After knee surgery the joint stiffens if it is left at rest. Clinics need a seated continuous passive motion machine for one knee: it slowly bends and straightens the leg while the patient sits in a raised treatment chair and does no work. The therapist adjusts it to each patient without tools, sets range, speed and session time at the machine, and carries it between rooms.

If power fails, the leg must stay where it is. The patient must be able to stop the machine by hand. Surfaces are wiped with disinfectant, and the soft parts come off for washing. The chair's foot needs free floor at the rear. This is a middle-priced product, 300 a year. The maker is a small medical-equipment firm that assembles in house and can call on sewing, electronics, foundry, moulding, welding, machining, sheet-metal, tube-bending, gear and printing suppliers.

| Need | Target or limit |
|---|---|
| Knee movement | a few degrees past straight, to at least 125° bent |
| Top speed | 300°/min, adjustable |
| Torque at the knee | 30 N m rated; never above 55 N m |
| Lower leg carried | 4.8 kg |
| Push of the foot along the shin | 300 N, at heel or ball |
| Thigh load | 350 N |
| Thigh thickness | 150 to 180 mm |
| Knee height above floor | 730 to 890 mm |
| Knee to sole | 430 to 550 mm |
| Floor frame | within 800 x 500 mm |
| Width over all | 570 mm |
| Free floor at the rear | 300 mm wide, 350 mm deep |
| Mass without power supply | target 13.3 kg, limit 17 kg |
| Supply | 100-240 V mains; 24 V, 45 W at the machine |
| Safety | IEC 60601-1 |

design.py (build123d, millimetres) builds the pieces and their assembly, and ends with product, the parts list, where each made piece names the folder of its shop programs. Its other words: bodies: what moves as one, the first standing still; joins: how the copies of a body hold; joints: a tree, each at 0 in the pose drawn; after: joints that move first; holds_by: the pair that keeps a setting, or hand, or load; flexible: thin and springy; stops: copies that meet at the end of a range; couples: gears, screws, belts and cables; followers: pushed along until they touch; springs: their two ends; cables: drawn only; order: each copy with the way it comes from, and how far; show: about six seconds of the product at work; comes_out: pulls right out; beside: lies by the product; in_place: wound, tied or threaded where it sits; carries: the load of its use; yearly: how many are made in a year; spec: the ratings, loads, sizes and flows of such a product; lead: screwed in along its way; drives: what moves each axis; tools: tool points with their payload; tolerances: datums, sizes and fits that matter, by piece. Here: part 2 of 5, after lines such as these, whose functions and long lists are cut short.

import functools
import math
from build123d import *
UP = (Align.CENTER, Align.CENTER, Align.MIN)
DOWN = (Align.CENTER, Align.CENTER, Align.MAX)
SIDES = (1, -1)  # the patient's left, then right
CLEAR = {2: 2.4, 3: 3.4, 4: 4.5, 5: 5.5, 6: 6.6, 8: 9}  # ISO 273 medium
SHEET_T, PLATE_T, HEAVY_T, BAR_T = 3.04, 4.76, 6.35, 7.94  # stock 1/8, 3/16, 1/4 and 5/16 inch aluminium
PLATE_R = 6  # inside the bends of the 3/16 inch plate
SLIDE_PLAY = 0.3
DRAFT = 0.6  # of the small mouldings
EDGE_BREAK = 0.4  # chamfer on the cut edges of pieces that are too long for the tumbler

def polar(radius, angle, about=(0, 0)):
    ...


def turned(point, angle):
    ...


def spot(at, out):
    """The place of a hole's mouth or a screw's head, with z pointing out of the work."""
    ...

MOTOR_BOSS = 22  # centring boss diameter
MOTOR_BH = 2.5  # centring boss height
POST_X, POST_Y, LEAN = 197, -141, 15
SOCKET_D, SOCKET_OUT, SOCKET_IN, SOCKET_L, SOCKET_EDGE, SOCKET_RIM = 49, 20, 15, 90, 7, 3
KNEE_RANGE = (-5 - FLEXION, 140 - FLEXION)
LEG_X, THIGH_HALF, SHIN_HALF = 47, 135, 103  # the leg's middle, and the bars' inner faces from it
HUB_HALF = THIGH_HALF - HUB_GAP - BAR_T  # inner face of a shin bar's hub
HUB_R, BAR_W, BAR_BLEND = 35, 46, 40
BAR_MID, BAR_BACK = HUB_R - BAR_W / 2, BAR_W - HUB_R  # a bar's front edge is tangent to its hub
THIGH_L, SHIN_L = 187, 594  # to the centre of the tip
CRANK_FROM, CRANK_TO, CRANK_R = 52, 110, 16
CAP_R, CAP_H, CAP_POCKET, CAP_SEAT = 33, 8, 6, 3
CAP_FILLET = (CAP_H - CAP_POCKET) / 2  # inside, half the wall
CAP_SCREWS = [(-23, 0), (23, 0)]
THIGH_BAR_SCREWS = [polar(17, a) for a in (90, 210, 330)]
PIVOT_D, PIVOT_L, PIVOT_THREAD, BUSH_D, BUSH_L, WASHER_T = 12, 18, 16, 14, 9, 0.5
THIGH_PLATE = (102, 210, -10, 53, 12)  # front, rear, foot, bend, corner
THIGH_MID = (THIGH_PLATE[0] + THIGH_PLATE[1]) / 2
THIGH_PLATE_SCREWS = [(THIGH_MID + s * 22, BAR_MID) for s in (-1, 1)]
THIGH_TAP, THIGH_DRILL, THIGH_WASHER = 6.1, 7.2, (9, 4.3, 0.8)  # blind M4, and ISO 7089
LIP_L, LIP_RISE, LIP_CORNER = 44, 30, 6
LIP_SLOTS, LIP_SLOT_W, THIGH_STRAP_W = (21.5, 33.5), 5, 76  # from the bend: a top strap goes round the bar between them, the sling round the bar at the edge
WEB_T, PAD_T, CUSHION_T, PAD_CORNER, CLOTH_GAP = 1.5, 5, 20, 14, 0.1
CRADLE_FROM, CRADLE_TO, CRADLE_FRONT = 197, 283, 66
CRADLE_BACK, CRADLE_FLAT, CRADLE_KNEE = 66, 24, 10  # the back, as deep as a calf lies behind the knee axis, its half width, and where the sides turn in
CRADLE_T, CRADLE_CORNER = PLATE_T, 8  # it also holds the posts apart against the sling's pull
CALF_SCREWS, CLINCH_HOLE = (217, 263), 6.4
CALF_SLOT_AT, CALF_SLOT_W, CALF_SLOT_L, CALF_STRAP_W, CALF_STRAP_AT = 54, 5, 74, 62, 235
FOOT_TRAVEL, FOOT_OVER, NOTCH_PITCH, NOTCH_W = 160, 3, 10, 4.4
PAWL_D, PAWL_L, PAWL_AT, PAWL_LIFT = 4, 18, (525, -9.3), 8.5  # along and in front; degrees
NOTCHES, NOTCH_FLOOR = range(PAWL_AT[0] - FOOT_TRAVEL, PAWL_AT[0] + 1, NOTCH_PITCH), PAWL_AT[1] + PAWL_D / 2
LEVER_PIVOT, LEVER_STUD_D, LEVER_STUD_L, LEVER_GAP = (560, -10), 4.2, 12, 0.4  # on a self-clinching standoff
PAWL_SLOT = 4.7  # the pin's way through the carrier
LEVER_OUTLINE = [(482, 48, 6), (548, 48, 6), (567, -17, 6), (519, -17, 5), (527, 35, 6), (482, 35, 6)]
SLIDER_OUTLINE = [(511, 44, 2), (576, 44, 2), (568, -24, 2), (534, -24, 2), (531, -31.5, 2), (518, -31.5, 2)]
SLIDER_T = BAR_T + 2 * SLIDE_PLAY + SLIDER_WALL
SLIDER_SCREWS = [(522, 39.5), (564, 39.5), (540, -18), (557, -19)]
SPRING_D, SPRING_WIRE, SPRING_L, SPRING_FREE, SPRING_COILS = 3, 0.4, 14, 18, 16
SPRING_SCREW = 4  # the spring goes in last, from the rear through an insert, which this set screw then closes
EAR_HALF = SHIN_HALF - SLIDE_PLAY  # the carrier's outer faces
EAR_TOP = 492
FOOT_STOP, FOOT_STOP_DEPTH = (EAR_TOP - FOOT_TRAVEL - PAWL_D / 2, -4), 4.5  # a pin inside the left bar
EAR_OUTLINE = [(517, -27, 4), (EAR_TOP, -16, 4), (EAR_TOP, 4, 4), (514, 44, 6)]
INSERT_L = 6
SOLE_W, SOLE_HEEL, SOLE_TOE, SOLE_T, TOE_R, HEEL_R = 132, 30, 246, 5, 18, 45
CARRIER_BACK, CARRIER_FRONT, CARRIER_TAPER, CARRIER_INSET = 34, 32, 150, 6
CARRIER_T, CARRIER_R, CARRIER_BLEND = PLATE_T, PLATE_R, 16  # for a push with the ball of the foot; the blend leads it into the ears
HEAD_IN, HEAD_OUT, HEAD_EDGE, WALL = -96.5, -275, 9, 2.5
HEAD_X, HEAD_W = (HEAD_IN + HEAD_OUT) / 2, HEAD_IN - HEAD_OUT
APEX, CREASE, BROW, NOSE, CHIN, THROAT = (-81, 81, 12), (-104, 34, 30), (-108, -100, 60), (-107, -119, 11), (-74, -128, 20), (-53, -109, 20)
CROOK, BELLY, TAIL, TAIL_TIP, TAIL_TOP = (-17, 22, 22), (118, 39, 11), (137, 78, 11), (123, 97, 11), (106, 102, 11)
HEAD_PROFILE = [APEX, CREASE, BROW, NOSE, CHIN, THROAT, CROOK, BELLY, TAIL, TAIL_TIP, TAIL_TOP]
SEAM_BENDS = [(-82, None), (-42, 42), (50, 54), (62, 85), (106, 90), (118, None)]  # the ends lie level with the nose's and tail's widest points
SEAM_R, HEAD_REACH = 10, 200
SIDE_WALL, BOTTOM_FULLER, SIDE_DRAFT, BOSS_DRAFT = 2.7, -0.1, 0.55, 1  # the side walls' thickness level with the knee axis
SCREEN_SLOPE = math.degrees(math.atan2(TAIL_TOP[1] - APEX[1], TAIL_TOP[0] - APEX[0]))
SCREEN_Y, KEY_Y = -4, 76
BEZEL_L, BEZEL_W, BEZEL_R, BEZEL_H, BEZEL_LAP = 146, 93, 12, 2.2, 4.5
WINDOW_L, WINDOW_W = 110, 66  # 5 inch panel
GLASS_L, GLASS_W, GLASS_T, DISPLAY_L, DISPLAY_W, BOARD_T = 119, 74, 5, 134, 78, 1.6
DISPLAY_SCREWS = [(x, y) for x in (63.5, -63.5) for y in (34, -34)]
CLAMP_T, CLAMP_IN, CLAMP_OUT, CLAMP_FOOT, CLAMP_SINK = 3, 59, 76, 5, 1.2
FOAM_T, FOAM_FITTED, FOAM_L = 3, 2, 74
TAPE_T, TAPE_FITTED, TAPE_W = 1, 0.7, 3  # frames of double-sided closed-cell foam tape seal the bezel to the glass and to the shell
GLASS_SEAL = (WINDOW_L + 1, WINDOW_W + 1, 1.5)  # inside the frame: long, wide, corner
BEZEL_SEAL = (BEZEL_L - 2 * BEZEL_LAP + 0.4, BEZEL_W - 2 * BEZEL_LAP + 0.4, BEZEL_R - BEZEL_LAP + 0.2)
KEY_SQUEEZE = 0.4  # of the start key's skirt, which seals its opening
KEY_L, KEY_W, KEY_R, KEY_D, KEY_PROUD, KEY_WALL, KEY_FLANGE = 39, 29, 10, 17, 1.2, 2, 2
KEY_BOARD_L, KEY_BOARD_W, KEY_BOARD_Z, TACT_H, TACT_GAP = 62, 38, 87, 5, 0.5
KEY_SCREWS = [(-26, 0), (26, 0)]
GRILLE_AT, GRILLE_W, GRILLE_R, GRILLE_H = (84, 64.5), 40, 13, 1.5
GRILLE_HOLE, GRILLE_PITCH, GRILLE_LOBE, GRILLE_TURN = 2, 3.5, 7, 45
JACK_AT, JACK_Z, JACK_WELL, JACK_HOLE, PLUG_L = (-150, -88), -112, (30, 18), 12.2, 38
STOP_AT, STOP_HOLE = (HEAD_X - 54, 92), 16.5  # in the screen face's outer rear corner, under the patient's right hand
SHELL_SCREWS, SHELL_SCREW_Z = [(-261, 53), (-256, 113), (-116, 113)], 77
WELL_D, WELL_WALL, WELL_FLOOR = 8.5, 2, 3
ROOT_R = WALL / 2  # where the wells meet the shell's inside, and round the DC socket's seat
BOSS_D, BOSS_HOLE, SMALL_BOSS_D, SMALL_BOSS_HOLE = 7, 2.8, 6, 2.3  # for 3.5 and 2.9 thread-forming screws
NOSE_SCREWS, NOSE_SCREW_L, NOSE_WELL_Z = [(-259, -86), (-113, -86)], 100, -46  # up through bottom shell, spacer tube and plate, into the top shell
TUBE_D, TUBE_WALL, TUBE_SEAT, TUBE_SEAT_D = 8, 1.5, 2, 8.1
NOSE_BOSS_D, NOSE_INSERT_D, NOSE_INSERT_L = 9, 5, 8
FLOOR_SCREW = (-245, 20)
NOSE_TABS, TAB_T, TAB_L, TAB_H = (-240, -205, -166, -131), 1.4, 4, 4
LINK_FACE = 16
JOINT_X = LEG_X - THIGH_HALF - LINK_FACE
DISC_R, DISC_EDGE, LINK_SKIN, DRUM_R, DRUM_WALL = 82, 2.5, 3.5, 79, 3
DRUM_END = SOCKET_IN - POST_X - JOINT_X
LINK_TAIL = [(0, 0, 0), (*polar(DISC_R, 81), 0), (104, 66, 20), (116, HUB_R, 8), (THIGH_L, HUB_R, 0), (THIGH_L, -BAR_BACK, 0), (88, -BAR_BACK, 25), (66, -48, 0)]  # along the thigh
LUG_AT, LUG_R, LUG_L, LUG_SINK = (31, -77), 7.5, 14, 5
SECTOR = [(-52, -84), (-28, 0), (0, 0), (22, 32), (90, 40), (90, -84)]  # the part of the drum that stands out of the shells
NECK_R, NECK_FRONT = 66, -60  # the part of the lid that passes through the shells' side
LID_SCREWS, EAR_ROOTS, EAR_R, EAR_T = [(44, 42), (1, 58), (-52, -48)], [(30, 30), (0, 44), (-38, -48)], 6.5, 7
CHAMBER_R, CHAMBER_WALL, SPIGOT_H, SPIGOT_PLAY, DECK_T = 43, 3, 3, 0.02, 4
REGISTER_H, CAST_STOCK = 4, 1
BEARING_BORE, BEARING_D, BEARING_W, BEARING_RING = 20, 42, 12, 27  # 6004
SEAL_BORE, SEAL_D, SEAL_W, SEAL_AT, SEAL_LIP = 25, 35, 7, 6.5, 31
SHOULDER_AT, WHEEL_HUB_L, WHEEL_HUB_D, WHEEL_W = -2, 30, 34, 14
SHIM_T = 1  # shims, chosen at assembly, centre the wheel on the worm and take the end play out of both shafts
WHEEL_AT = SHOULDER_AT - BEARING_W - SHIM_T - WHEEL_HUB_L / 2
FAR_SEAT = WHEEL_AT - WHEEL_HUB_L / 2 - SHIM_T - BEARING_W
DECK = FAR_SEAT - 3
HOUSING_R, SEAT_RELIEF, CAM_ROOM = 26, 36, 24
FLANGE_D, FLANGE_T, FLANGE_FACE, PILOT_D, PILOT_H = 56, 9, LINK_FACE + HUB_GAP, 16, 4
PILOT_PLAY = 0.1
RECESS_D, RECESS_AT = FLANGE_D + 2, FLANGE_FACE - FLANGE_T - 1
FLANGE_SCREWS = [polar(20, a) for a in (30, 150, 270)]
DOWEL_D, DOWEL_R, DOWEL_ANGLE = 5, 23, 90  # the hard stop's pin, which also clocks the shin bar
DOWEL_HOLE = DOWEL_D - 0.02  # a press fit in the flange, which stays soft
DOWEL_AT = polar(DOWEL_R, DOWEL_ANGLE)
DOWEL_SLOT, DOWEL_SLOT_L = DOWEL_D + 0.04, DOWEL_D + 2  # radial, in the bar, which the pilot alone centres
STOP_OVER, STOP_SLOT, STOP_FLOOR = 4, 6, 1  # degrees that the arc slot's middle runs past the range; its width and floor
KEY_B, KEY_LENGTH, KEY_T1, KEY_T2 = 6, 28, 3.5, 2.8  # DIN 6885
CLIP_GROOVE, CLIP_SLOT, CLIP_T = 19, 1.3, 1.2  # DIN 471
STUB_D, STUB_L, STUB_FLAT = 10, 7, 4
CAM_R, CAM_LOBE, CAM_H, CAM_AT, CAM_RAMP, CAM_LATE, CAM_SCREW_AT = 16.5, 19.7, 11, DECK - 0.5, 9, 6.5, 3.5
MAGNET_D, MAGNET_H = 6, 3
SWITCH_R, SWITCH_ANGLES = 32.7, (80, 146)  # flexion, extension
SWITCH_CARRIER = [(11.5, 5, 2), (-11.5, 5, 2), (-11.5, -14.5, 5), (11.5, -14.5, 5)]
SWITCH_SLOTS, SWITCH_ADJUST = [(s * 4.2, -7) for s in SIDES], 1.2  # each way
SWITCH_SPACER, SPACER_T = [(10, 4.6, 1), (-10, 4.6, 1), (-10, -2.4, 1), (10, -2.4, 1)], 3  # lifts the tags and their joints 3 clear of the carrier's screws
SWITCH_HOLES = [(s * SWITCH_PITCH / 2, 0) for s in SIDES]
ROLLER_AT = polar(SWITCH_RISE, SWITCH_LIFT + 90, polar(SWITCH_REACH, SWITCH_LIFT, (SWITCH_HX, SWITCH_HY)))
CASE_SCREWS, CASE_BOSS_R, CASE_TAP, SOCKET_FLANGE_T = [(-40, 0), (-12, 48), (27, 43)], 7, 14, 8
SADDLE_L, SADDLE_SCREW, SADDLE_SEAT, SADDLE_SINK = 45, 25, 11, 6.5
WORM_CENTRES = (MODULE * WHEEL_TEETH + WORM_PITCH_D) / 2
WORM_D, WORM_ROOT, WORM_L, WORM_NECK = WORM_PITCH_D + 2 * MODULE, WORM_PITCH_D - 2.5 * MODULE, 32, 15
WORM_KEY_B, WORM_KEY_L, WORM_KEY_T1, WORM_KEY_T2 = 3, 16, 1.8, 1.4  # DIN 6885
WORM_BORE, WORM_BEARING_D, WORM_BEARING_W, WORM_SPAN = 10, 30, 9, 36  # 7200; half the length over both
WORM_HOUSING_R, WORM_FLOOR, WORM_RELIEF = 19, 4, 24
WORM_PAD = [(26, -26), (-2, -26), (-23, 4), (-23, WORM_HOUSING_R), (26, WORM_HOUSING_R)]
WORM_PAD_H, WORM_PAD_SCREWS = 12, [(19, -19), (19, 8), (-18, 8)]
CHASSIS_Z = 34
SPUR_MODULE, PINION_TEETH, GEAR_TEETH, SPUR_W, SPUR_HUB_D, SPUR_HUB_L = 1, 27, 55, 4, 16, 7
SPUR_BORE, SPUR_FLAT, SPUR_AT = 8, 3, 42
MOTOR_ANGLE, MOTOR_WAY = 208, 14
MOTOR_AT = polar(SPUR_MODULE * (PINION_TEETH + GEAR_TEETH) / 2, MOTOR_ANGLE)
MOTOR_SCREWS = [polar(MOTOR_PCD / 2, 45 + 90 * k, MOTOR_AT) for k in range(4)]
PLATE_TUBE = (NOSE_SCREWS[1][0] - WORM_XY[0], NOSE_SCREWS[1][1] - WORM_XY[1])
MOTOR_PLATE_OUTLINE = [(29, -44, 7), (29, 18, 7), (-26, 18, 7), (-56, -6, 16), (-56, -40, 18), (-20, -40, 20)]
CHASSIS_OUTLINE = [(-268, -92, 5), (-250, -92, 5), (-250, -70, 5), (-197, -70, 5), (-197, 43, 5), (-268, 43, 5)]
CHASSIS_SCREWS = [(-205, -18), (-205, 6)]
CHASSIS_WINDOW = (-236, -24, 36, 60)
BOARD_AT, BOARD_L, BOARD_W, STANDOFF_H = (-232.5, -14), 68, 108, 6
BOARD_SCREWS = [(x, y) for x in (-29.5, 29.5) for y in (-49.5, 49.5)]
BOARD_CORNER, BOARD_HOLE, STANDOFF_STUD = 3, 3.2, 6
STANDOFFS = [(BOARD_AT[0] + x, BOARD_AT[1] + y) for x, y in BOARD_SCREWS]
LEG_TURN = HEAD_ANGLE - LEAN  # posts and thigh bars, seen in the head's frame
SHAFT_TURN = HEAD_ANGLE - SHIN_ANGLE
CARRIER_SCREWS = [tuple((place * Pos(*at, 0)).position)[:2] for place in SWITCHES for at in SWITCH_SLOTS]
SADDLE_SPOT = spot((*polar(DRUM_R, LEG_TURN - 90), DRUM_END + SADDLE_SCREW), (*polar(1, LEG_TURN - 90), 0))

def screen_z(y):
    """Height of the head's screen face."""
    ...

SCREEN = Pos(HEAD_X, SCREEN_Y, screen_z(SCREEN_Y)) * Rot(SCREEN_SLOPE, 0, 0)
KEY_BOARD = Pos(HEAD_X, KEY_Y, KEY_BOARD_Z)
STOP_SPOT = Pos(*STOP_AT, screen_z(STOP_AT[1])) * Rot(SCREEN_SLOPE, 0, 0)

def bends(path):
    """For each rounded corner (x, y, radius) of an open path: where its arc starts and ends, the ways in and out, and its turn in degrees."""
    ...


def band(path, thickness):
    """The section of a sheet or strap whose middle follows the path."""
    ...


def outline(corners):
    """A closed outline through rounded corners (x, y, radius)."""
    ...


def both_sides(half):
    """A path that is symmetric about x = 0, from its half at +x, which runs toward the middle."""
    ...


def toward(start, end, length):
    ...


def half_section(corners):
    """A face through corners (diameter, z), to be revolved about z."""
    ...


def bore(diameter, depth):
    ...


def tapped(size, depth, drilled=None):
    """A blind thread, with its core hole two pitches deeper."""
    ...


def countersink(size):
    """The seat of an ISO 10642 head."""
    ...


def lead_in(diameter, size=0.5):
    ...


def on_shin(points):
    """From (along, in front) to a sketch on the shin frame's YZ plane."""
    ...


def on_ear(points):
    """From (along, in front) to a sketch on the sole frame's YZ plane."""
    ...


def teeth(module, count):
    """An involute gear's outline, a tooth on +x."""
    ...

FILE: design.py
# ---------------------------------------------------------------- knee drive
WORM_PLANE = Plane(origin=(-WORM_CENTRES, 0, WHEEL_AT), x_dir=(0, 0, 1), z_dir=(0, 1, 0))  # the head's frame on the worm's axis, seen from the gear case
SADDLE_BOSS = (16, 20)  # wide and high, inside the drum
LID_TAP, WORM_PAD_TAP, SADDLE_TAP = 10.5, 7, 13
LINK_PLATE_SCREWS = [turned(at, LEG_TURN) for at in THIGH_PLATE_SCREWS]
STOP_ARC = (DOWEL_ANGLE + SHAFT_TURN + KNEE_RANGE[0] - STOP_OVER, KNEE_RANGE[1] - KNEE_RANGE[0] + 2 * STOP_OVER)  # start and sweep


def drum_sector(inset=0):
    with BuildSketch() as sector:
        Polygon(*reversed(SECTOR), align=None)
        Circle(DRUM_R, mode=Mode.INTERSECT)
        Circle(CAM_ROOM, mode=Mode.SUBTRACT)
        if inset:
            offset(amount=-inset, kind=Kind.INTERSECTION)
    return sector.sketch


def case_hollow(past=0):
    """The wheel's chamber and the inside of the drum, open toward the lid."""
    with BuildPart() as hollow:
        with BuildSketch(Plane.XY.offset(past)):
            Circle(CHAMBER_R - CAST_STOCK)
        extrude(amount=DECK + DECK_T - past)
        with BuildSketch(Plane.XY.offset(past)):
            add(drum_sector(DRUM_WALL))
            Circle(CHAMBER_R + CHAMBER_WALL, mode=Mode.SUBTRACT)
            with Locations((-WORM_CENTRES, 0)):
                Rectangle(2 * (WORM_CENTRES - CHAMBER_R / 2), 2 * (WORM_SPAN + WORM_FLOOR), mode=Mode.SUBTRACT)
            with Locations(LUG_AT):
                Circle(LUG_R, mode=Mode.SUBTRACT)
        extrude(amount=DRUM_END + DRUM_WALL - past)
        with BuildSketch(Plane.XY.offset(DECK + DECK_T)) as sump:
            add(drum_sector(DRUM_WALL))
            Circle(CHAMBER_R - CAST_STOCK, mode=Mode.INTERSECT)
            fillet(sump.vertices(), 2)
        extrude(amount=DRUM_END + DRUM_WALL - DECK - DECK_T)
        with Locations((0, 0, FAR_SEAT + BEARING_W)):  # the outer bearing's housing
            Cylinder(CAM_ROOM + DRUM_WALL, FAR_SEAT + BEARING_W - DRUM_END, align=DOWN, mode=Mode.SUBTRACT)
        with Locations(Rot(0, 0, LEG_TURN) * Pos(0, -DRUM_R, DRUM_END)):  # takes the saddle's screw
            Box(*SADDLE_BOSS, SADDLE_SCREW + SADDLE_BOSS[0] / 2, align=(Align.CENTER, Align.MIN, Align.MIN), mode=Mode.SUBTRACT)
    return hollow.part


def worm_bore(stock=0, past=0):
    with BuildPart() as room:
        with Locations(WORM_PLANE.offset(CHASSIS_Z + past)):
            Cylinder(WORM_BEARING_D / 2 - stock, CHASSIS_Z + past + WORM_SPAN - stock / 2, align=DOWN)
            Cylinder(WORM_RELIEF / 2, CHASSIS_Z + past + WORM_SPAN + 1, align=DOWN)
    return room.part


def make_gear_case(stock=0):
    """With stock: the casting, so much fuller on the faces that are machined."""
    with BuildPart() as case:
        with BuildSketch(Plane.XY.offset(stock)):
            Circle(CHAMBER_R + CHAMBER_WALL)
        extrude(amount=DECK - stock)
        extrude(Plane.XY.offset(stock) * drum_sector(), amount=DRUM_END - stock, dir=(0, 0, 1))
        with BuildSketch(Plane.XY.offset(stock)):
            for at, root in zip(LID_SCREWS, EAR_ROOTS):
                SlotCenterPoint(tuple((p + q) / 2 for p, q in zip(at, root)), at, 2 * EAR_R)
        extrude(amount=-EAR_T - stock)
        with Locations((*LUG_AT, stock)):
            Cylinder(LUG_R, LUG_L + stock, align=DOWN)
        with Locations([(*at, DRUM_END) for at in CASE_SCREWS]):
            Cylinder(CASE_BOSS_R, stock - DRUM_END, align=UP)
        with Locations(WORM_PLANE.offset(CHASSIS_Z + stock)):
            Cylinder(WORM_HOUSING_R, CHASSIS_Z + stock + WORM_SPAN + WORM_FLOOR, align=DOWN)
        with BuildSketch(WORM_PLANE.offset(CHASSIS_Z + stock)):
            Polygon(*reversed(WORM_PAD), align=None)
        extrude(amount=-WORM_PAD_H - stock)
        add([case_hollow(past=2), worm_bore(stock, past=2)], mode=Mode.SUBTRACT)
        with Locations((0, 0, FAR_SEAT + BEARING_W)):
            bore(BEARING_D - 2 * stock, BEARING_W - stock)
            bore(SEAT_RELIEF, FAR_SEAT + BEARING_W - DECK)
        if not stock:
            bore(2 * CHAMBER_R, REGISTER_H)
            for place, seat in ((Pos(), 2 * CHAMBER_R), (Pos(0, 0, FAR_SEAT + BEARING_W), BEARING_D), (WORM_PLANE.offset(CHASSIS_Z).location, WORM_BEARING_D)):
                with Locations(place):
                    lead_in(seat)
            with Locations([(*at, 0) for at in LID_SCREWS]):
                bore(CLEAR[5], EAR_T)
            with Locations((*LUG_AT, 0)):
                bore(5, LUG_L)
            with Locations([spot((*at, DRUM_END), (0, 0, -1)) for at in CASE_SCREWS]):
                tapped(6, CASE_TAP)
            with Locations([spot((*at, DECK), (0, 0, -1)) for at in CARRIER_SCREWS]):
                bore(3, DECK_T)
            with Locations([WORM_PLANE.location * Pos(*at, CHASSIS_Z) for at in WORM_PAD_SCREWS]):
                tapped(4, WORM_PAD_TAP)
            with Locations(SADDLE_SPOT):
                tapped(6, SADDLE_TAP)
    return case.part


def lid_platform():
    """What of the thigh link reaches through the shells' side to the gear case."""
    with BuildSketch() as platform:
        Circle(NECK_R)
        with Locations((NECK_FRONT, 0)):
            Rectangle(NECK_R, 2 * NECK_R, align=(Align.MAX, Align.CENTER), mode=Mode.SUBTRACT)
        add(drum_sector())
    return platform.sketch


def make_thigh_link(stock=0):
    """The gear case's lid, which runs out into the right thigh bar. With stock: the casting."""
    back = LINK_FACE / 2
    with BuildPart() as link:
        with BuildSketch(Plane.XY.offset(back)) as face:
            Circle(DISC_R)
            add(Rot(0, 0, LEG_TURN) * outline(LINK_TAIL))
            with Locations(turned((THIGH_L, BAR_MID), LEG_TURN)):
                Circle(BAR_W / 2)
            with Locations(LUG_AT):
                Circle(LUG_R)
            fillet(face.vertices().filter_by(lambda v: v.Y < 0 and abs(math.hypot(v.X, v.Y) - DISC_R) < 0.01), 3)
        extrude(amount=LINK_FACE - back)
        fillet(link.edges().group_by(Axis.Z)[-1], DISC_EDGE)
        with BuildSketch(Plane.XY.offset(back)):
            add(lid_platform())
            with Locations(LUG_AT):
                Circle(LUG_R)
            with Locations(LID_SCREWS[2]):
                Circle(EAR_R)
        extrude(amount=-back - stock)
        Cylinder(CHAMBER_R - SPIGOT_PLAY + stock, SPIGOT_H + stock, align=DOWN)
        with BuildSketch(Plane.XY.offset(LINK_FACE - LINK_SKIN)):  # the hollow back
            add(lid_platform())
            offset(amount=-DRUM_WALL)
            Circle(CHAMBER_R + CHAMBER_WALL, mode=Mode.SUBTRACT)
            with Locations(LUG_AT, *LID_SCREWS):
                Circle(LUG_R, mode=Mode.SUBTRACT)
            Circle(CHAMBER_R - DRUM_WALL)
            Circle(RECESS_D / 2 + DRUM_WALL, mode=Mode.SUBTRACT)
        extrude(amount=-2 * LINK_FACE, mode=Mode.SUBTRACT)
        Cylinder(HOUSING_R, BEARING_W - SHOULDER_AT - 1, align=DOWN)
        with Locations((0, 0, LINK_FACE)):
            bore(RECESS_D - 2 * stock, LINK_FACE - RECESS_AT - stock)
            bore(SEAL_D - 2 * stock, LINK_FACE - SEAL_AT + SEAL_W - stock)
            bore(SEAL_LIP - 2 * stock, 2 * LINK_FACE)
        with Locations((0, 0, SHOULDER_AT - stock)):
            bore(BEARING_D - 2 * stock, BEARING_W)
        if not stock:
            with Locations(spot((0, 0, RECESS_AT), (0, 0, 1))):
                lead_in(SEAL_D)
            with Locations(spot((0, 0, SHOULDER_AT - BEARING_W + 1), (0, 0, -1))):
                lead_in(BEARING_D)
            with BuildSketch(Plane.XY.offset(RECESS_AT)):
                SlotArc(Edge.make_circle(DOWEL_R, start_angle=STOP_ARC[0], end_angle=sum(STOP_ARC)), STOP_SLOT)
            extrude(amount=STOP_FLOOR - RECESS_AT, mode=Mode.SUBTRACT)
            with Locations([spot((*at, 0), (0, 0, -1)) for at in LID_SCREWS]):
                tapped(5, LID_TAP)
            with Locations((*LUG_AT, LINK_FACE)):
                bore(9, LUG_SINK)
                bore(CLEAR[5], LINK_FACE)
            with Locations([(*at, LINK_FACE) for at in LINK_PLATE_SCREWS]):
                tapped(4, THIGH_TAP, THIGH_DRILL)
    return link.part


SHAFT_END = CAM_AT - STUB_L
PILOT, PILOT_TOP = PILOT_D - PILOT_PLAY, FLANGE_FACE + PILOT_H
SHAFT_PROFILE = [(0, PILOT_TOP), (PILOT - 1, PILOT_TOP), (PILOT, PILOT_TOP - 0.5), (PILOT, FLANGE_FACE), (FLANGE_D, FLANGE_FACE),
                 (FLANGE_D, FLANGE_FACE - FLANGE_T), (SEAL_BORE, FLANGE_FACE - FLANGE_T), (SEAL_BORE, SHOULDER_AT + 1), (SEAL_BORE - 1, SHOULDER_AT), (BEARING_BORE, SHOULDER_AT),
                 (BEARING_BORE, CAM_AT + 0.5), (BEARING_BORE - 1, CAM_AT), (STUB_D, CAM_AT), (STUB_D, SHAFT_END + 0.5), (STUB_D - 1, SHAFT_END), (0, SHAFT_END)]
KEY_SEAT = Plane(origin=(BEARING_BORE / 2 - KEY_T1, 0, WHEEL_AT), x_dir=(0, 0, 1), z_dir=(1, 0, 0))


def make_output_shaft():
    with BuildPart() as shaft:
        revolve(half_section(SHAFT_PROFILE), Axis.Z)
        with BuildSketch(Plane.XY.offset(FAR_SEAT)):
            Circle(BEARING_BORE)
            Circle(CLIP_GROOVE / 2, mode=Mode.SUBTRACT)
        extrude(amount=-CLIP_SLOT, mode=Mode.SUBTRACT)
        with BuildSketch(KEY_SEAT):
            SlotOverall(KEY_LENGTH, KEY_B)
        extrude(amount=KEY_B, mode=Mode.SUBTRACT)
        with Locations((STUB_FLAT, 0, CAM_AT)):
            Box(STUB_D, STUB_D, STUB_L, align=(Align.MIN, Align.CENTER, Align.MAX), mode=Mode.SUBTRACT)
        for places, size in ((FLANGE_SCREWS, 6), ([DOWEL_AT], DOWEL_HOLE)):
            with Locations([(*at, FLANGE_FACE) for at in places]):
                bore(size, FLANGE_T)
    return shaft.part


WORM_SHOULDER, WORM_TOP, WORM_STUB = WORM_SPAN - WORM_BEARING_W, SPUR_AT + SPUR_HUB_L + SPUR_W, SPUR_BORE - 0.02
WORM_SLIP = WORM_BORE - 0.01  # g6: the lower journal slides into its bearing by hand, and the shim's preload holds the ring against the collar
WORM_PROFILE = [(0, WORM_TOP), (WORM_STUB - 1, WORM_TOP), (WORM_STUB, WORM_TOP - 0.5), (WORM_STUB, SPUR_AT), (WORM_BORE - 0.6, SPUR_AT), (WORM_BORE, SPUR_AT - 0.3),
                (WORM_BORE, -WORM_L / 2), (WORM_NECK, -WORM_L / 2), (WORM_NECK, -WORM_SHOULDER), (WORM_SLIP, -WORM_SHOULDER),
                (WORM_SLIP, 1 - WORM_SPAN), (WORM_SLIP - 2, -WORM_SPAN), (0, -WORM_SPAN)]
WORM_KEY_SEAT = Plane(origin=(0, WORM_BORE / 2 - WORM_KEY_T1, 0), x_dir=(0, 0, 1), z_dir=(0, 1, 0))


def make_worm_shaft():
    with BuildPart() as shaft:
        revolve(half_section(WORM_PROFILE), Axis.Z)
        with BuildSketch(WORM_KEY_SEAT):
            SlotOverall(WORM_KEY_L, WORM_KEY_B)
        extrude(amount=WORM_KEY_B, mode=Mode.SUBTRACT)
        with Locations((0, SPUR_FLAT, SPUR_AT)):
            Box(SPUR_BORE, SPUR_BORE, WORM_TOP, align=(Align.CENTER, Align.MIN, Align.MIN), mode=Mode.SUBTRACT)
    return shaft.part


SPUR_SCREW_SPOT = spot((SPUR_HUB_D / 2, 0, SPUR_W + SPUR_HUB_L / 2), (1, 0, 0))


def spur_gear(count):
    """Its teeth lie next to the motor plate, to keep the side load close to the gear motor's bearing."""
    with BuildPart() as gear:
        extrude(teeth(SPUR_MODULE, count), amount=SPUR_W, dir=(0, 0, 1))
        Cylinder(SPUR_HUB_D / 2, SPUR_W + SPUR_HUB_L, align=UP)
        with Locations(SPUR_SCREW_SPOT):
            bore(4, SPUR_HUB_D / 2)
        with Locations(spot((0, 0, 0), (0, 0, -1))):
            lead_in(SPUR_BORE, 0.3)
        Cylinder(SPUR_BORE / 2, SPUR_HUB_L + SPUR_W, align=UP, mode=Mode.SUBTRACT)
    return gear.part


def make_motor_pinion():
    return spur_gear(PINION_TEETH)


def make_worm_gear():
    return spur_gear(GEAR_TEETH)


def make_motor_plate(machined=True):
    with BuildPart() as plate:
        with BuildSketch():
            add(outline(MOTOR_PLATE_OUTLINE))
            Circle(WORM_RELIEF / 2, mode=Mode.SUBTRACT)
            with Locations(MOTOR_AT):
                Circle(MOTOR_WAY / 2, mode=Mode.SUBTRACT)
        extrude(amount=HEAVY_T)
        if machined:
            with Locations(spot((0, 0, 0), (0, 0, -1))):  # centres on the worm's upper bearing
                bore(WORM_BEARING_D, WORM_SPAN + SHIM_T - CHASSIS_Z)
                lead_in(WORM_BEARING_D, 0.3)
            with Locations(spot((*MOTOR_AT, 0), (0, 0, -1))):
                bore(MOTOR_BOSS + 0.1, MOTOR_BH + 0.5)
            with Locations(spot((*PLATE_TUBE, 0), (0, 0, -1))):
                bore(TUBE_SEAT_D, TUBE_SEAT)
                bore(CLEAR[4], HEAVY_T)
            for places, size in ((MOTOR_SCREWS, 3), (WORM_PAD_SCREWS, 4)):
                with Locations([(*at, HEAVY_T) for at in places]):
                    bore(CLEAR[size], HEAVY_T)
                    countersink(size)
    return plate.part


CAM_SCREW_SPOT = spot((0, CAM_R, -CAM_SCREW_AT), (0, 1, 0))
ROLLER_ANGLES = [a + math.degrees(math.atan2(ROLLER_AT[0], SWITCH_R - ROLLER_AT[1])) - SHAFT_TURN for a in SWITCH_ANGLES]
CAM_LOBE_ENDS = (ROLLER_ANGLES[1] - KNEE_RANGE[0] + CAM_LATE, ROLLER_ANGLES[0] + 360 - KNEE_RANGE[1] - CAM_LATE)


def make_limit_cam():
    start, end = CAM_LOBE_ENDS
    with BuildPart() as cam:
        with BuildSketch():
            with BuildLine():
                ThreePointArc(*[polar(CAM_LOBE, a) for a in (start, (start + end) / 2, end)])
                Line(polar(CAM_LOBE, end), polar(CAM_R, end + CAM_RAMP))
                CenterArc((0, 0), CAM_R, end + CAM_RAMP, 360 + start - end - 2 * CAM_RAMP)
                Line(polar(CAM_R, start - CAM_RAMP), polar(CAM_LOBE, start))
            make_face()
        extrude(amount=-CAM_H)
        with BuildSketch():
            Circle(STUB_D / 2 + 0.1)
            with Locations((STUB_FLAT + 0.1, 0)):
                Rectangle(STUB_D, STUB_D, align=(Align.MIN, Align.CENTER), mode=Mode.SUBTRACT)
        extrude(amount=MAGNET_H - CAM_H, mode=Mode.SUBTRACT)
        bore(MAGNET_D + 0.1, CAM_H)
        with Locations(CAM_SCREW_SPOT * Pos(0, 0, 1)):
            bore(4, INSERT_L + 2)
            bore(CLEAR[3], CAM_R)
    return cam.part


def make_switch_carrier():
    with BuildPart() as carrier:
        with BuildSketch():
            add(outline(SWITCH_CARRIER))
            with Locations(SWITCH_SLOTS):
                SlotCenterToCenter(2 * SWITCH_ADJUST, CLEAR[3], rotation=90, mode=Mode.SUBTRACT)
            with Locations(SWITCH_HOLES):
                Circle(2 / 2, mode=Mode.SUBTRACT)
        extrude(amount=SHEET_T)
    return carrier.part


def make_switch_spacer():
    with BuildPart() as spacer:
        with BuildSketch():
            add(outline(SWITCH_SPACER))
            with Locations(SWITCH_HOLES):
                Circle(CLEAR[2] / 2, mode=Mode.SUBTRACT)
        extrude(amount=SPACER_T)
    return spacer.part


def make_chassis_plate(machined=True):
    *window_at, window_w, window_l = CHASSIS_WINDOW
    with BuildPart() as plate:
        with BuildSketch():
            add(outline(CHASSIS_OUTLINE))
            with Locations(tuple(window_at)):
                RectangleRounded(window_w, window_l, 8, mode=Mode.SUBTRACT)
            for places, size in ((CHASSIS_SCREWS, CLEAR[5]), (NOSE_SCREWS[:1], CLEAR[4]), ([FLOOR_SCREW], 4), (STANDOFFS, 3)):
                with Locations(places):
                    Circle(size / 2, mode=Mode.SUBTRACT)
        extrude(amount=PLATE_T)
        if machined:
            with Locations(spot((*NOSE_SCREWS[0], TUBE_SEAT), (0, 0, -1))):
                Cylinder(TUBE_SEAT_D / 2, TUBE_SEAT, align=UP, mode=Mode.SUBTRACT)
                Cone(0, TUBE_SEAT_D / 2, 0.3 * TUBE_SEAT_D, align=DOWN, mode=Mode.SUBTRACT)  # the drill's point
    return plate.part


TUBE_L = CHASSIS_Z + TUBE_SEAT - NOSE_WELL_Z


def make_spacer_tube():
    with BuildPart() as tube:
        with BuildSketch():
            Circle(TUBE_D / 2)
            Circle(TUBE_D / 2 - TUBE_WALL, mode=Mode.SUBTRACT)
        extrude(amount=TUBE_L)
    return tube.part


def bare_board(length, width, screws):
    with BuildPart() as board:
        with BuildSketch():
            RectangleRounded(length, width, BOARD_CORNER)
            with Locations(screws):
                Circle(BOARD_HOLE / 2, mode=Mode.SUBTRACT)
        extrude(amount=BOARD_T)
    return board.part


def make_main_board():
    return bare_board(BOARD_L, BOARD_W, BOARD_SCREWS)


def make_key_board():
    return bare_board(KEY_BOARD_L, KEY_BOARD_W, KEY_SCREWS)

# ---------------------------------------------------------------- head shells, screen and key
def widest(corner, way):
    """Where the rounded corner of the head's profile reaches furthest along y."""
    k = HEAD_PROFILE.index(corner)
    start, _, way_in, _, _ = bends(HEAD_PROFILE[k - 1:k + 2])[0]
    return start.X - way_in.Y * corner[2] + way * corner[2], start.Y + way_in.X * corner[2]


NOSE_RIM, TAIL_RIM = widest(BROW, -1), widest(TAIL, 1)
SEAM = [(y, z or (NOSE_RIM if y < 0 else TAIL_RIM)[1], SEAM_R) for y, z in SEAM_BENDS]
SIDE_SLOPE = math.tan(math.radians(SIDE_DRAFT))
GRILLE_HOLES = [at for at in (polar(i * GRILLE_PITCH, 0, polar(j * GRILLE_PITCH, 60)) for i in range(-6, 7) for j in range(-6, 7))
                if any(math.dist(at, polar(GRILLE_LOBE, a)) < GRILLE_LOBE + 0.1 for a in (60, 180, 300))]
GRILLE = Plane(origin=(HEAD_OUT, *GRILLE_AT), x_dir=(0, *polar(1, GRILLE_TURN)), z_dir=(-1, 0, 0))
SPEAKER_SPOT = Plane(origin=(HEAD_OUT + SIDE_WALL + BOTTOM_FULLER - GRILLE_AT[1] * SIDE_SLOPE, *GRILLE_AT), x_dir=(-SIDE_SLOPE, 0, 1), z_dir=(-1, 0, -SIDE_SLOPE)).location


@functools.cache
def head_body(wall=0, side=0):
    """The head's outside. With a wall: the room in the top (side 1) or bottom (-1) shell, whose sides have draft."""
    with BuildPart() as body:
        with BuildSketch(Plane.YZ.offset(HEAD_OUT)):
            add(outline(HEAD_PROFILE))
            if wall:
                offset(amount=-wall)
        extrude(amount=HEAD_W)
        for x, inward in ((HEAD_OUT, 1), (HEAD_IN, -1)) if wall else ():
            thick = SIDE_WALL + BOTTOM_FULLER * (side < 0) if side else wall
            split(bisect_by=Plane(origin=(x + inward * thick, 0, 0), z_dir=(inward, 0, -side * SIDE_SLOPE)))
        fillet([e for f in body.faces() if abs(f.normal_at().X) > 0.9 for e in f.edges()], HEAD_EDGE - wall)
    return body.part


def past_seam(side):
    """All that lies above (1) or below (-1) the shells' seam."""
    first, last = (-HEAD_REACH, SEAM[0][1], 0), (HEAD_REACH, SEAM[-1][1], 0)
    with BuildPart() as room:
        region = outline([first, *SEAM, last, (HEAD_REACH, side * HEAD_REACH, 0), (-HEAD_REACH, side * HEAD_REACH, 0)])
        extrude(Plane.YZ.offset(HEAD_X) * region, amount=HEAD_REACH, both=True)
    return room.part


def post(diameter, length):
    """A drafted round boss or core pin, with that diameter at its tip, which grows down along -z."""
    with BuildPart() as cone:
        Cone(diameter / 2 + length * math.tan(math.radians(BOSS_DRAFT)), diameter / 2, length, align=DOWN)
    return cone.part


def jack_well(wall=0):
    with BuildPart() as well:
        with BuildSketch(Plane.XY.offset(JACK_Z + wall)):
            with Locations(JACK_AT):
                RectangleRounded(JACK_WELL[0] + 2 * wall, JACK_WELL[1] + 2 * wall, 3 + wall)
        extrude(amount=-20, taper=-3)
        fillet(well.edges().group_by(Axis.Z)[-1], wall or ROOT_R)
    return well.part


def top_openings():
    """For the bezel, the start key and the thigh link's neck."""
    with BuildPart() as openings:
        with BuildSketch(Plane(SCREEN)):
            RectangleRounded(BEZEL_L - 2 * BEZEL_LAP, BEZEL_W - 2 * BEZEL_LAP, BEZEL_R - BEZEL_LAP)
        extrude(amount=WALL + 1, both=True)
        with BuildSketch(Plane(KEY_BOARD)):
            RectangleRounded(KEY_L + SLIDE_PLAY, KEY_W + SLIDE_PLAY, KEY_R)
        extrude(amount=20)
        with BuildSketch(Plane.YZ.offset(HEAD_IN)):
            Circle(NECK_R + 2)
            Rectangle(2 * NECK_R + 4, HEAD_REACH, align=(Align.CENTER, Align.MAX))
            with Locations(Pos(NECK_FRONT - 2, NECK_R / 2) * Rot(0, 0, -BOSS_DRAFT)):
                Rectangle(NECK_R, 2 * HEAD_REACH, align=(Align.MAX, Align.CENTER), mode=Mode.SUBTRACT)
        extrude(amount=HEAD_EDGE, both=True)
    return openings.part


NOSE_BOSSES = [spot((*at, CHASSIS_Z + plate), (0, 0, -1)) for at, plate in zip(NOSE_SCREWS, (PLATE_T, HEAVY_T))]


def make_top_shell(drilled=True):
    bosses = [(spot((*at, SHELL_SCREW_Z), (0, 0, -1)), BOSS_D, BOSS_HOLE, min(screen_z(at[1]), TAIL_TIP[1] + 1) - SHELL_SCREW_Z) for at in SHELL_SCREWS]
    bosses += [(KEY_BOARD * spot((*at, BOARD_T), (0, 0, -1)), SMALL_BOSS_D, SMALL_BOSS_HOLE, screen_z(KEY_Y) - KEY_BOARD_Z - BOARD_T) for at in KEY_SCREWS]
    with BuildPart() as shell:
        add(head_body())
        add(head_body(WALL, 1), mode=Mode.SUBTRACT)
        add(past_seam(-1), mode=Mode.SUBTRACT)
        add(top_openings(), mode=Mode.SUBTRACT)
        for place, outside, hole, height in bosses:
            add(place * post(outside, height) & head_body(WALL / 2))
            with Locations(place):
                bore(hole, height - 1.6)
        for place in NOSE_BOSSES:  # they stand on the plates, and are cored as far as the wall
            add(place * post(NOSE_BOSS_D, HEAD_REACH / 4) & head_body(WALL / 2))
            with BuildPart(mode=Mode.PRIVATE) as core:
                with Locations(place):
                    Cylinder(NOSE_INSERT_D / 2, NOSE_INSERT_L + 1, align=DOWN)
                    Cone(NOSE_INSERT_D / 2 - 0.7, NOSE_INSERT_D / 2 - 0.1, HEAD_REACH / 4, align=DOWN)
            add(core.part & head_body(WALL, 1), mode=Mode.SUBTRACT)
        if drilled:
            with Locations(STOP_SPOT):
                bore(STOP_HOLE, WALL + 1)
    return shell.part


def bottom_opening():
    """For the drum and the drive socket, which come through along the post."""
    with BuildPart() as opening:
        for radius, rear, outer_face in ((DRUM_R + 2, DRUM_R + 2, JOINT_X + DRUM_END - 0.5), (SOCKET_D / 2 + 10.5, SOCKET_D / 2 + 2.5, -POST_X - SOCKET_OUT - 1)):
            with BuildSketch(Plane.YZ.offset(HEAD_IN + 1)):
                Circle(radius)
                with Locations(Rot(0, 0, LEG_TURN)):
                    Rectangle(rear, DRUM_R, align=(Align.MIN, Align.MIN))
            extrude(amount=outer_face - HEAD_IN - 1, taper=DRAFT)
    return opening.part


def grille_holes():
    with BuildPart() as holes:
        with BuildSketch(GRILLE):
            with Locations(GRILLE_HOLES):
                Circle(GRILLE_HOLE / 2)
        extrude(amount=SIDE_WALL + 1, both=True)
    return holes.part


WELLS = [((*at, SHELL_SCREW_Z), CLEAR[3] + 0.5) for at in SHELL_SCREWS] + [((*at, NOSE_WELL_Z), CLEAR[4]) for at in NOSE_SCREWS] + [((*FLOOR_SCREW, CHASSIS_Z), CLEAR[4])]
WELL_DEPTH = NOSE_WELL_Z - CHIN[1]


def bottom_wells():
    """For the DC socket and the screws' heads, each with its hole."""
    with BuildPart() as wells:
        add([jack_well(), *[Pos(at) * Pos(0, 0, -WELL_FLOOR) * post(WELL_D, WELL_DEPTH) for at, _ in WELLS]])
        for at, hole in [((*JACK_AT, JACK_Z + WALL), JACK_HOLE), *WELLS]:
            with Locations(at):
                Cylinder(hole / 2, WELL_FLOOR + 1, align=DOWN)
    return wells.part


def nose_ribs():
    """They stand over the rim, and guide the top shell's front."""
    with BuildPart() as ribs:
        for top, front in ((TAB_H, WALL + SLIDE_PLAY + 0.2), (0, 0)):
            with BuildSketch(Plane.XY.offset(NOSE_RIM[1] + top)):
                with Locations([(x, NOSE_RIM[0] + front) for x in NOSE_TABS]):
                    Rectangle(TAB_T, TAB_L, align=(Align.CENTER, Align.MIN))
            extrude(amount=-30, taper=-DRAFT)
    return ribs.part


def make_bottom_shell():
    with BuildPart() as shell:
        add(head_body())
        add(head_body(WALL, -1), mode=Mode.SUBTRACT)
        add(past_seam(1), mode=Mode.SUBTRACT)
        add(bottom_opening(), mode=Mode.SUBTRACT)
        with BuildSketch(GRILLE):
            RectangleRounded(GRILLE_W, GRILLE_W, GRILLE_R, rotation=-GRILLE_TURN + SCREEN_SLOPE)
        extrude(amount=GRILLE_H, taper=45)
        add([tower & head_body(WALL / 2) for tower in (jack_well(WALL), *[Pos(at) * post(WELL_D + 2 * WELL_WALL, WELL_DEPTH) for at, _ in WELLS])])
        fillet(shell.edges(Select.NEW), ROOT_R)
        add(bottom_wells(), mode=Mode.SUBTRACT)
        add(nose_ribs() & head_body(WALL / 2))
        add(grille_holes(), mode=Mode.SUBTRACT)
    return shell.part


GLASS_AT = -WALL
DISPLAY_AT = GLASS_AT - GLASS_T
CLAMP_AT = DISPLAY_AT - BOARD_T


def make_bezel():
    with BuildPart() as bezel:
        with BuildSketch():
            RectangleRounded(BEZEL_L, BEZEL_W, BEZEL_R)
        extrude(amount=BEZEL_H)
        fillet(bezel.edges().group_by(Axis.Z)[-1], 1)
        with BuildSketch():  # room for the seal, inside a lip that sets its squeeze
            RectangleRounded(BEZEL_L - 2, BEZEL_W - 2, BEZEL_R - 1)
        extrude(amount=TAPE_FITTED, mode=Mode.SUBTRACT)
        with BuildSketch(Plane.XY.offset(TAPE_FITTED)):
            RectangleRounded(BEZEL_L - 2 * BEZEL_LAP - SLIDE_PLAY, BEZEL_W - 2 * BEZEL_LAP - SLIDE_PLAY, BEZEL_R - BEZEL_LAP)
        extrude(amount=GLASS_AT)
        with BuildSketch(Plane.XY.offset(GLASS_AT)):
            RectangleRounded(WINDOW_L, WINDOW_W, 1)
        extrude(amount=1.6, mode=Mode.SUBTRACT)
        with BuildSketch(Plane.XY.offset(GLASS_AT + 1.6)):
            RectangleRounded(WINDOW_L, WINDOW_W, 1)
        extrude(amount=BEZEL_H - GLASS_AT - 1.6, taper=-60, mode=Mode.SUBTRACT)
        with Locations([spot((*at, DISPLAY_AT), (0, 0, -1)) for at in DISPLAY_SCREWS]):
            Cylinder(SMALL_BOSS_D / 2, GLASS_T + TAPE_FITTED, align=DOWN)
            bore(SMALL_BOSS_HOLE, GLASS_T + 2)
    return bezel.part


def tape_frame(length, width, corner):
    with BuildPart() as frame:
        with BuildSketch():
            RectangleRounded(length + 2 * TAPE_W, width + 2 * TAPE_W, corner + TAPE_W)
            RectangleRounded(length, width, corner, mode=Mode.SUBTRACT)
        extrude(amount=TAPE_T)
    return frame.part


def make_glass_seal():
    return tape_frame(*GLASS_SEAL)


def make_bezel_seal():
    return tape_frame(*BEZEL_SEAL)


def make_screen_clamp():
    """Bridges from the display's edge to a foam strip on the top shell's inside."""
    with BuildPart() as clamp:
        with Locations((CLAMP_IN, 0, CLAMP_AT)):
            Box(CLAMP_OUT - CLAMP_IN, DISPLAY_W, CLAMP_T, align=(Align.MIN, Align.CENTER, Align.MAX))
        with Locations((CLAMP_OUT, 0, CLAMP_AT)):
            Box(CLAMP_FOOT, DISPLAY_W, -WALL - FOAM_FITTED - CLAMP_AT, align=(Align.MAX, Align.CENTER, Align.MIN))
        fillet(clamp.edges().filter_by(Axis.Z), 1.5)
        with Locations([spot((*at, CLAMP_AT - CLAMP_T), (0, 0, -1)) for at in DISPLAY_SCREWS[:2]]):
            bore(6.2, CLAMP_SINK)
            bore(BOARD_HOLE, CLAMP_T)
    return clamp.part


def key_face(above):
    """The screen face's parallel, seen from the top of the key board."""
    return Plane(Pos(0, 0, screen_z(KEY_Y) - KEY_BOARD_Z - BOARD_T) * Rot(SCREEN_SLOPE, 0, 0)).offset(above)


def make_start_key():
    with BuildPart() as hollow:
        with BuildSketch():
            RectangleRounded(KEY_L - 2 * KEY_WALL, KEY_W - 2 * KEY_WALL, KEY_R - KEY_WALL)
        extrude(amount=20, taper=2)
        split(bisect_by=key_face(KEY_PROUD - KEY_WALL), keep=Keep.BOTTOM)
    with BuildPart() as key:
        with BuildSketch():  # the skirt, caught between board and shell
            RectangleRounded(KEY_L + 2 * KEY_FLANGE, KEY_W + 2 * KEY_FLANGE, KEY_R + KEY_FLANGE)
        extrude(amount=20, taper=2)
        split(bisect_by=key_face(KEY_SQUEEZE - WALL), keep=Keep.BOTTOM)
        with BuildSketch():
            RectangleRounded(KEY_L, KEY_W, KEY_R)
        extrude(amount=20, taper=1)
        split(bisect_by=key_face(KEY_PROUD), keep=Keep.BOTTOM)
        fillet(key.faces().sort_by(Axis.Z)[-1].edges(), 1)
        with BuildSketch(key_face(KEY_PROUD)):
            Circle(KEY_D / 2)
        extrude(amount=0.8, taper=45)
        add(hollow.part, mode=Mode.SUBTRACT)
        with Locations(spot((0, 0, TACT_H + TACT_GAP), (0, 0, -1))):  # the plunger
            add(post(5, 5.2))
    return key.part


# ---------------------------------------------------------------- thigh bar, shin bars, cuffs and foot unit; x from the leg's middle
def bar_outline(length):
    """A hub and a bar along +x whose upper edge is tangent to it."""
    blend = (math.sqrt((HUB_R + BAR_BLEND) ** 2 - (BAR_BACK + BAR_BLEND) ** 2), -BAR_BACK - BAR_BLEND)
    with BuildSketch() as bar:
        with BuildLine():
            hub = CenterArc((0, 0), HUB_R, 90, 270 + math.degrees(math.atan2(blend[1], blend[0])))
            RadiusArc(hub @ 1, (blend[0], -BAR_BACK), BAR_BLEND)
            Line((blend[0], -BAR_BACK), (length, -BAR_BACK))
            CenterArc((length, BAR_MID), BAR_W / 2, -90, 180)
            Line((length, HUB_R), (0, HUB_R))
        make_face()
    return bar.sketch


def make_thigh_bar():
    """Its inner face lies on z = 0."""
    with BuildPart() as bar:
        extrude(bar_outline(THIGH_L), amount=BAR_T)
        with Locations(spot((0, 0, 0), (0, 0, -1))):
            bore(PIVOT_D, BAR_T)
        with Locations([spot((*at, 0), (0, 0, -1)) for at in THIGH_BAR_SCREWS]):
            bore(CLEAR[6], BAR_T)
            countersink(6)
        with Locations([spot((*at, 0), (0, 0, -1)) for at in THIGH_PLATE_SCREWS]):
            tapped(4, THIGH_TAP, THIGH_DRILL)
    return bar.part


PLATE_BEND = PLATE_R + PLATE_T / 2
LIP_ROOT = (THIGH_HALF - PLATE_T / 2, THIGH_PLATE[3])


def on_lip(along, above=0):
    """A point so far from the left thigh plate's bend, and so far above the middle of its lip."""
    return polar(above, 90 - LIP_RISE, polar(along, 180 - LIP_RISE, LIP_ROOT))


THIGH_PLATE_PATH = [(LIP_ROOT[0], THIGH_PLATE[2]), (*LIP_ROOT, PLATE_BEND), on_lip(LIP_L)]


def make_thigh_plate():
    """The left one, about the middle of its width; the right one is the same piece turned round."""
    front, rear, foot, _, corner = THIGH_PLATE
    lip = Plane(origin=(LIP_ROOT[0], 0, LIP_ROOT[1]), x_dir=(0, 1, 0), z_dir=Vector(0, 0, 1).rotate(Axis.Y, LIP_RISE))
    with BuildPart() as plate:
        extrude(Plane.XZ * band(THIGH_PLATE_PATH, PLATE_T), amount=(rear - front) / 2, both=True)
        fillet(plate.edges().filter_by(Axis.X).group_by(Axis.Z)[0], corner)
        fillet(plate.edges().filter_by(Axis(lip.origin, lip.z_dir)).group_by(Axis.X)[0], LIP_CORNER)
        with BuildSketch(lip):
            with Locations([(0, along) for along in LIP_SLOTS]):
                SlotCenterToCenter(THIGH_STRAP_W, LIP_SLOT_W)
        extrude(amount=PLATE_T / 2, both=True, mode=Mode.SUBTRACT)
        with Locations([spot((THIGH_HALF, y - THIGH_MID, z), (1, 0, 0)) for y, z in THIGH_PLATE_SCREWS]):
            bore(CLEAR[4], PLATE_T)
    return plate.part


ALONG_SHIN = Plane(origin=(0, 0, 0), x_dir=(0, 0, -1), z_dir=(-1, 0, 0))  # x along the bar, y in front of it
FOOT_STOP_SPOT = spot((SHIN_HALF, *on_shin([FOOT_STOP])[0]), (-1, 0, 0))


def crank_path(side):
    hub, leg = side * (HUB_HALF + BAR_T / 2), side * (SHIN_HALF + BAR_T / 2)
    return [(hub, HUB_R), (hub, -CRANK_FROM, CRANK_R), (leg, -CRANK_TO, CRANK_R), (leg, -SHIN_L - BAR_W / 2)]


def shin_bar_holes(side):
    """(place on the bar's inner face, diameter) of each hole."""
    hub = [((0, 0), BUSH_D)] if side > 0 else [((0, 0), PILOT_D), *[(at, CLEAR[6]) for at in FLANGE_SCREWS]]
    hub += [(at, 4) for at in CAP_SCREWS]
    leg = [*[((-BAR_MID, -along), CLEAR[5]) for along in CALF_SCREWS], ((-BAR_MID, -SHIN_L), 4)]
    return [((side * half, *at), size) for half, holes in ((HUB_HALF, hub), (SHIN_HALF, leg)) for at, size in holes]


def notch():
    """A notch for the pawl through a shin bar's rear edge, chamfered at its mouth and at both faces."""
    with BuildPart() as cut:
        with BuildSketch(ALONG_SHIN):
            with Locations((0, NOTCH_FLOOR - NOTCH_W)):
                SlotOverall(2 * NOTCH_W, NOTCH_W, rotation=90)
            with Locations((0, -BAR_BACK)):
                Trapezoid(NOTCH_W + 4 * EDGE_BREAK, 2 * EDGE_BREAK, 45)
        extrude(amount=BAR_T / 2)
        with BuildSketch(ALONG_SHIN.offset(BAR_T / 2)):
            with Locations((0, NOTCH_FLOOR - NOTCH_W)):
                SlotOverall(2 * (NOTCH_W + EDGE_BREAK), NOTCH_W + 2 * EDGE_BREAK, rotation=90)
        extrude(amount=-EDGE_BREAK, taper=45)
        mirror(about=Plane.YZ)
    return cut.part


def shin_bar(side, machined=True):
    with BuildPart() as bar:
        extrude(Plane.XZ * band(crank_path(side), BAR_T), amount=2 * HUB_R, both=True)
        extrude(ALONG_SHIN * bar_outline(SHIN_L), amount=THIGH_HALF, both=True, mode=Mode.INTERSECT)
        if machined:
            cut_faces = bar.faces().filter_by(lambda face: abs(face.normal_at().X) < 0.5)
            chamfer([edge for edge in bar.edges() if sum(edge in face.edges() for face in cut_faces) == 1], EDGE_BREAK)
            with Locations([(side * (SHIN_HALF + BAR_T / 2), 0, -along) for along in NOTCHES]):
                add(notch(), mode=Mode.SUBTRACT)
            for at, size in shin_bar_holes(side):
                with Locations(spot(at, (-side, 0, 0))):
                    bore(size, BAR_T)
            if side > 0:
                with Locations(FOOT_STOP_SPOT):
                    bore(PAWL_D, FOOT_STOP_DEPTH)
            else:
                with BuildSketch(Plane.YZ):
                    with Locations(DOWEL_AT):
                        SlotOverall(DOWEL_SLOT_L, DOWEL_SLOT, rotation=DOWEL_ANGLE)
                extrude(amount=-THIGH_HALF, mode=Mode.SUBTRACT)
    return bar.part


def make_idle_shin_bar():
    return shin_bar(1)


def make_drive_shin_bar():
    return shin_bar(-1)


def make_hub_cap():
    with BuildPart() as cap:
        add(Pos(0, 0, CAP_H) * post(2 * CAP_R, CAP_H))
        fillet(cap.edges().sort_by(Axis.Z)[-1], 2)
        add(Pos(0, 0, CAP_POCKET) * post(2 * (CAP_R - CAP_H + CAP_POCKET), CAP_POCKET), mode=Mode.SUBTRACT)
        for at in CAP_SCREWS:
            add(spot((*at, 0), (0, 0, -1)) * post(11, CAP_POCKET))
        fillet(cap.edges().filter_by_position(Axis.Z, CAP_POCKET - 0.01, CAP_POCKET + 0.01), CAP_FILLET)
        for at in CAP_SCREWS:
            add(spot((*at, CAP_SEAT), (0, 0, -1)) * post(7.5, CAP_H), mode=Mode.SUBTRACT)
            with Locations((*at, CAP_SEAT)):
                bore(CLEAR[4], CAP_SEAT)
    return cap.part


CRADLE_PATH = both_sides([(SHIN_HALF - CRADLE_T / 2, -CRADLE_FRONT), (SHIN_HALF - CRADLE_T / 2, CRADLE_KNEE, PLATE_BEND), (CRADLE_FLAT, CRADLE_BACK - CRADLE_T / 2, PLATE_BEND)])


def strip(plane, path, thickness, width, corner=0):
    """A bent sheet, pad or strap, of that width from the plane on, with rounded corners."""
    with BuildPart() as part:
        extrude(plane * band(path, thickness), amount=width, dir=plane.z_dir)
        if corner:
            at_end = lambda edge: min(math.dist(tuple(plane.to_local_coords(edge.center()))[:2], end) for end in (path[0], path[-1])) < 1e-3
            fillet(part.edges().filter_by(at_end), corner)
    return part.part


def make_calf_cradle():
    with BuildPart() as cradle:
        add(strip(Plane.XY.offset(-CRADLE_TO), CRADLE_PATH, CRADLE_T, CRADLE_TO - CRADLE_FROM, CRADLE_CORNER))
        with BuildSketch(ALONG_SHIN):
            with Locations(((CRADLE_FROM + CRADLE_TO) / 2, CALF_SLOT_AT)):
                RectangleRounded(CALF_SLOT_L, CALF_SLOT_W, 1)
            with Locations([(along, BAR_MID) for along in CALF_SCREWS]):
                Circle(CLINCH_HOLE / 2)
        extrude(amount=SHIN_HALF, both=True, mode=Mode.SUBTRACT)
    return cradle.part


CARRIER_PATH = both_sides([(EAR_HALF - CARRIER_T / 2, SHIN_L - EAR_TOP), (EAR_HALF - CARRIER_T / 2, CARRIER_T / 2, CARRIER_R + CARRIER_T / 2)])
PAWL_LIFTED = tuple(p + q for p, q in zip(LEVER_PIVOT, turned((PAWL_AT[0] - LEVER_PIVOT[0], PAWL_AT[1] - LEVER_PIVOT[1]), PAWL_LIFT)))


def make_foot_carrier(drilled=True):
    """In the sole's frame."""
    toe, half = SOLE_TOE - CARRIER_INSET, SOLE_W / 2 - CARRIER_INSET
    ear_foot = CARRIER_R + CARRIER_T
    with BuildPart() as carrier:
        extrude(Plane.XZ * band(CARRIER_PATH, CARRIER_T), amount=toe, both=True)
        side = outline([(CARRIER_BACK, -1, 0), (CARRIER_BACK, ear_foot + 1, 0), *on_ear(EAR_OUTLINE), (-CARRIER_FRONT, ear_foot + 1, 0), (-CARRIER_FRONT, -1, 0)])
        extrude(Plane.YZ * side, amount=EAR_HALF, both=True, mode=Mode.INTERSECT)
        flat = EAR_HALF - ear_foot - 1
        tread = [(flat, 0, 0), (flat, -CARRIER_FRONT, 0), (flat - CARRIER_BLEND, -CARRIER_FRONT, CARRIER_BLEND), (half, -CARRIER_TAPER, 30), (half, -toe, TOE_R - CARRIER_INSET)]
        extrude(outline(both_sides(tread)), amount=CARRIER_T, dir=(0, 0, 1))
        with BuildSketch(Plane.YZ):  # the pawl pin's way
            engaged, lifted = on_ear([PAWL_AT, PAWL_LIFTED])
            ends = toward(engaged, lifted, -0.5), toward(lifted, engaged, (PAWL_SLOT - PAWL_D) / 2)
            SlotCenterPoint(tuple((p + q) / 2 for p, q in zip(*ends)), ends[0], PAWL_SLOT)
        extrude(amount=EAR_HALF, both=True, mode=Mode.SUBTRACT)
        if drilled:
            with Locations(CARRIER_SLIDER_SPOTS):
                bore(CLEAR[3], CARRIER_T)
                countersink(3)
            with Locations(CARRIER_PIVOT_SPOTS):
                bore(LEVER_STUD_D, CARRIER_T)
    return carrier.part


CARRIER_SLIDER_SPOTS, CARRIER_PIVOT_SPOTS = ([spot((s * (EAR_HALF - CARRIER_T), *at), (-s, 0, 0)) for s in SIDES for at in on_ear(places)]
                                             for places in (SLIDER_SCREWS, [LEVER_PIVOT]))
SPRING_SEAT, SLIDER_REAR = PAWL_AT[1] - PAWL_D / 2 - SPRING_L, -SLIDER_OUTLINE[-1][1]


def slider(side):
    """Its open side lies on x = 0, against the carrier's ear."""
    channel = BAR_T + 2 * SLIDE_PLAY
    with BuildPart() as block:
        extrude(ALONG_SHIN * outline(SLIDER_OUTLINE), amount=SLIDER_T, dir=(side, 0, 0))
        fillet(block.faces().sort_by(Axis.X)[-(side > 0)].edges(), 1.5)
        with BuildSketch(ALONG_SHIN):
            with Locations((PAWL_AT[0], BAR_MID)):
                Rectangle(2 * FOOT_TRAVEL, BAR_W + 2 * SLIDE_PLAY)
            SlotCenterPoint(tuple((p + q) / 2 for p, q in zip(PAWL_AT, PAWL_LIFTED)), PAWL_LIFTED, PAWL_D + 1.5)
        extrude(amount=channel, dir=(side, 0, 0), mode=Mode.SUBTRACT)
        with Locations(spot((side * channel / 2, SLIDER_REAR, -PAWL_AT[0]), (0, 1, 0))):
            bore(SPRING_D + 0.5, SLIDER_REAR - BAR_BACK)
            bore(SPRING_SCREW + 1, INSERT_L + 1)
        with Locations([spot((0, *at), (-side, 0, 0)) for at in on_shin(SLIDER_SCREWS)]):
            bore(4, INSERT_L + 1.5)
    return block.part


def make_left_slider():
    return slider(1)


def make_right_slider():
    return slider(-1)


def make_pawl_lever():
    with BuildPart() as lever:
        with BuildSketch():
            add(outline(LEVER_OUTLINE))
            for at, size in ((LEVER_PIVOT, LEVER_STUD_D + 0.1), (PAWL_AT, PAWL_D)):
                with Locations(at):
                    Circle(size / 2, mode=Mode.SUBTRACT)
        extrude(amount=HEAVY_T / 2, both=True)
    return lever.part


def make_pawl_spring():
    with BuildPart() as spring:
        with BuildSketch():
            Circle(SPRING_D / 2)
            Circle(SPRING_D / 2 - SPRING_WIRE, mode=Mode.SUBTRACT)
        extrude(amount=SPRING_L)
    return spring.part


# Pads and straps: the plane of each section, its middle line, thickness, width and corner radius
# A pad is foam laminated between two cloths, and is drawn as one sheet without its stitching
LYING = WEB_T / 2 + CLOTH_GAP
PAD_ON_STRAP = (PAD_T + WEB_T) / 2
STRAP_BEND, LAYER = 1.5 * WEB_T, WEB_T + CLOTH_GAP
ROUND_BAR = WEB_T / 2 + 0.9  # from a bar's edges to the middle of a strap that goes round it
SLOT_EDGES = [[along + s * (LIP_SLOT_W / 2 - ROUND_BAR) for s in (-1, 1)] for along in LIP_SLOTS]
LIP_FACE = PLATE_T / 2 + LYING
SLING_TOP = on_lip(LIP_L + ROUND_BAR, LIP_FACE)
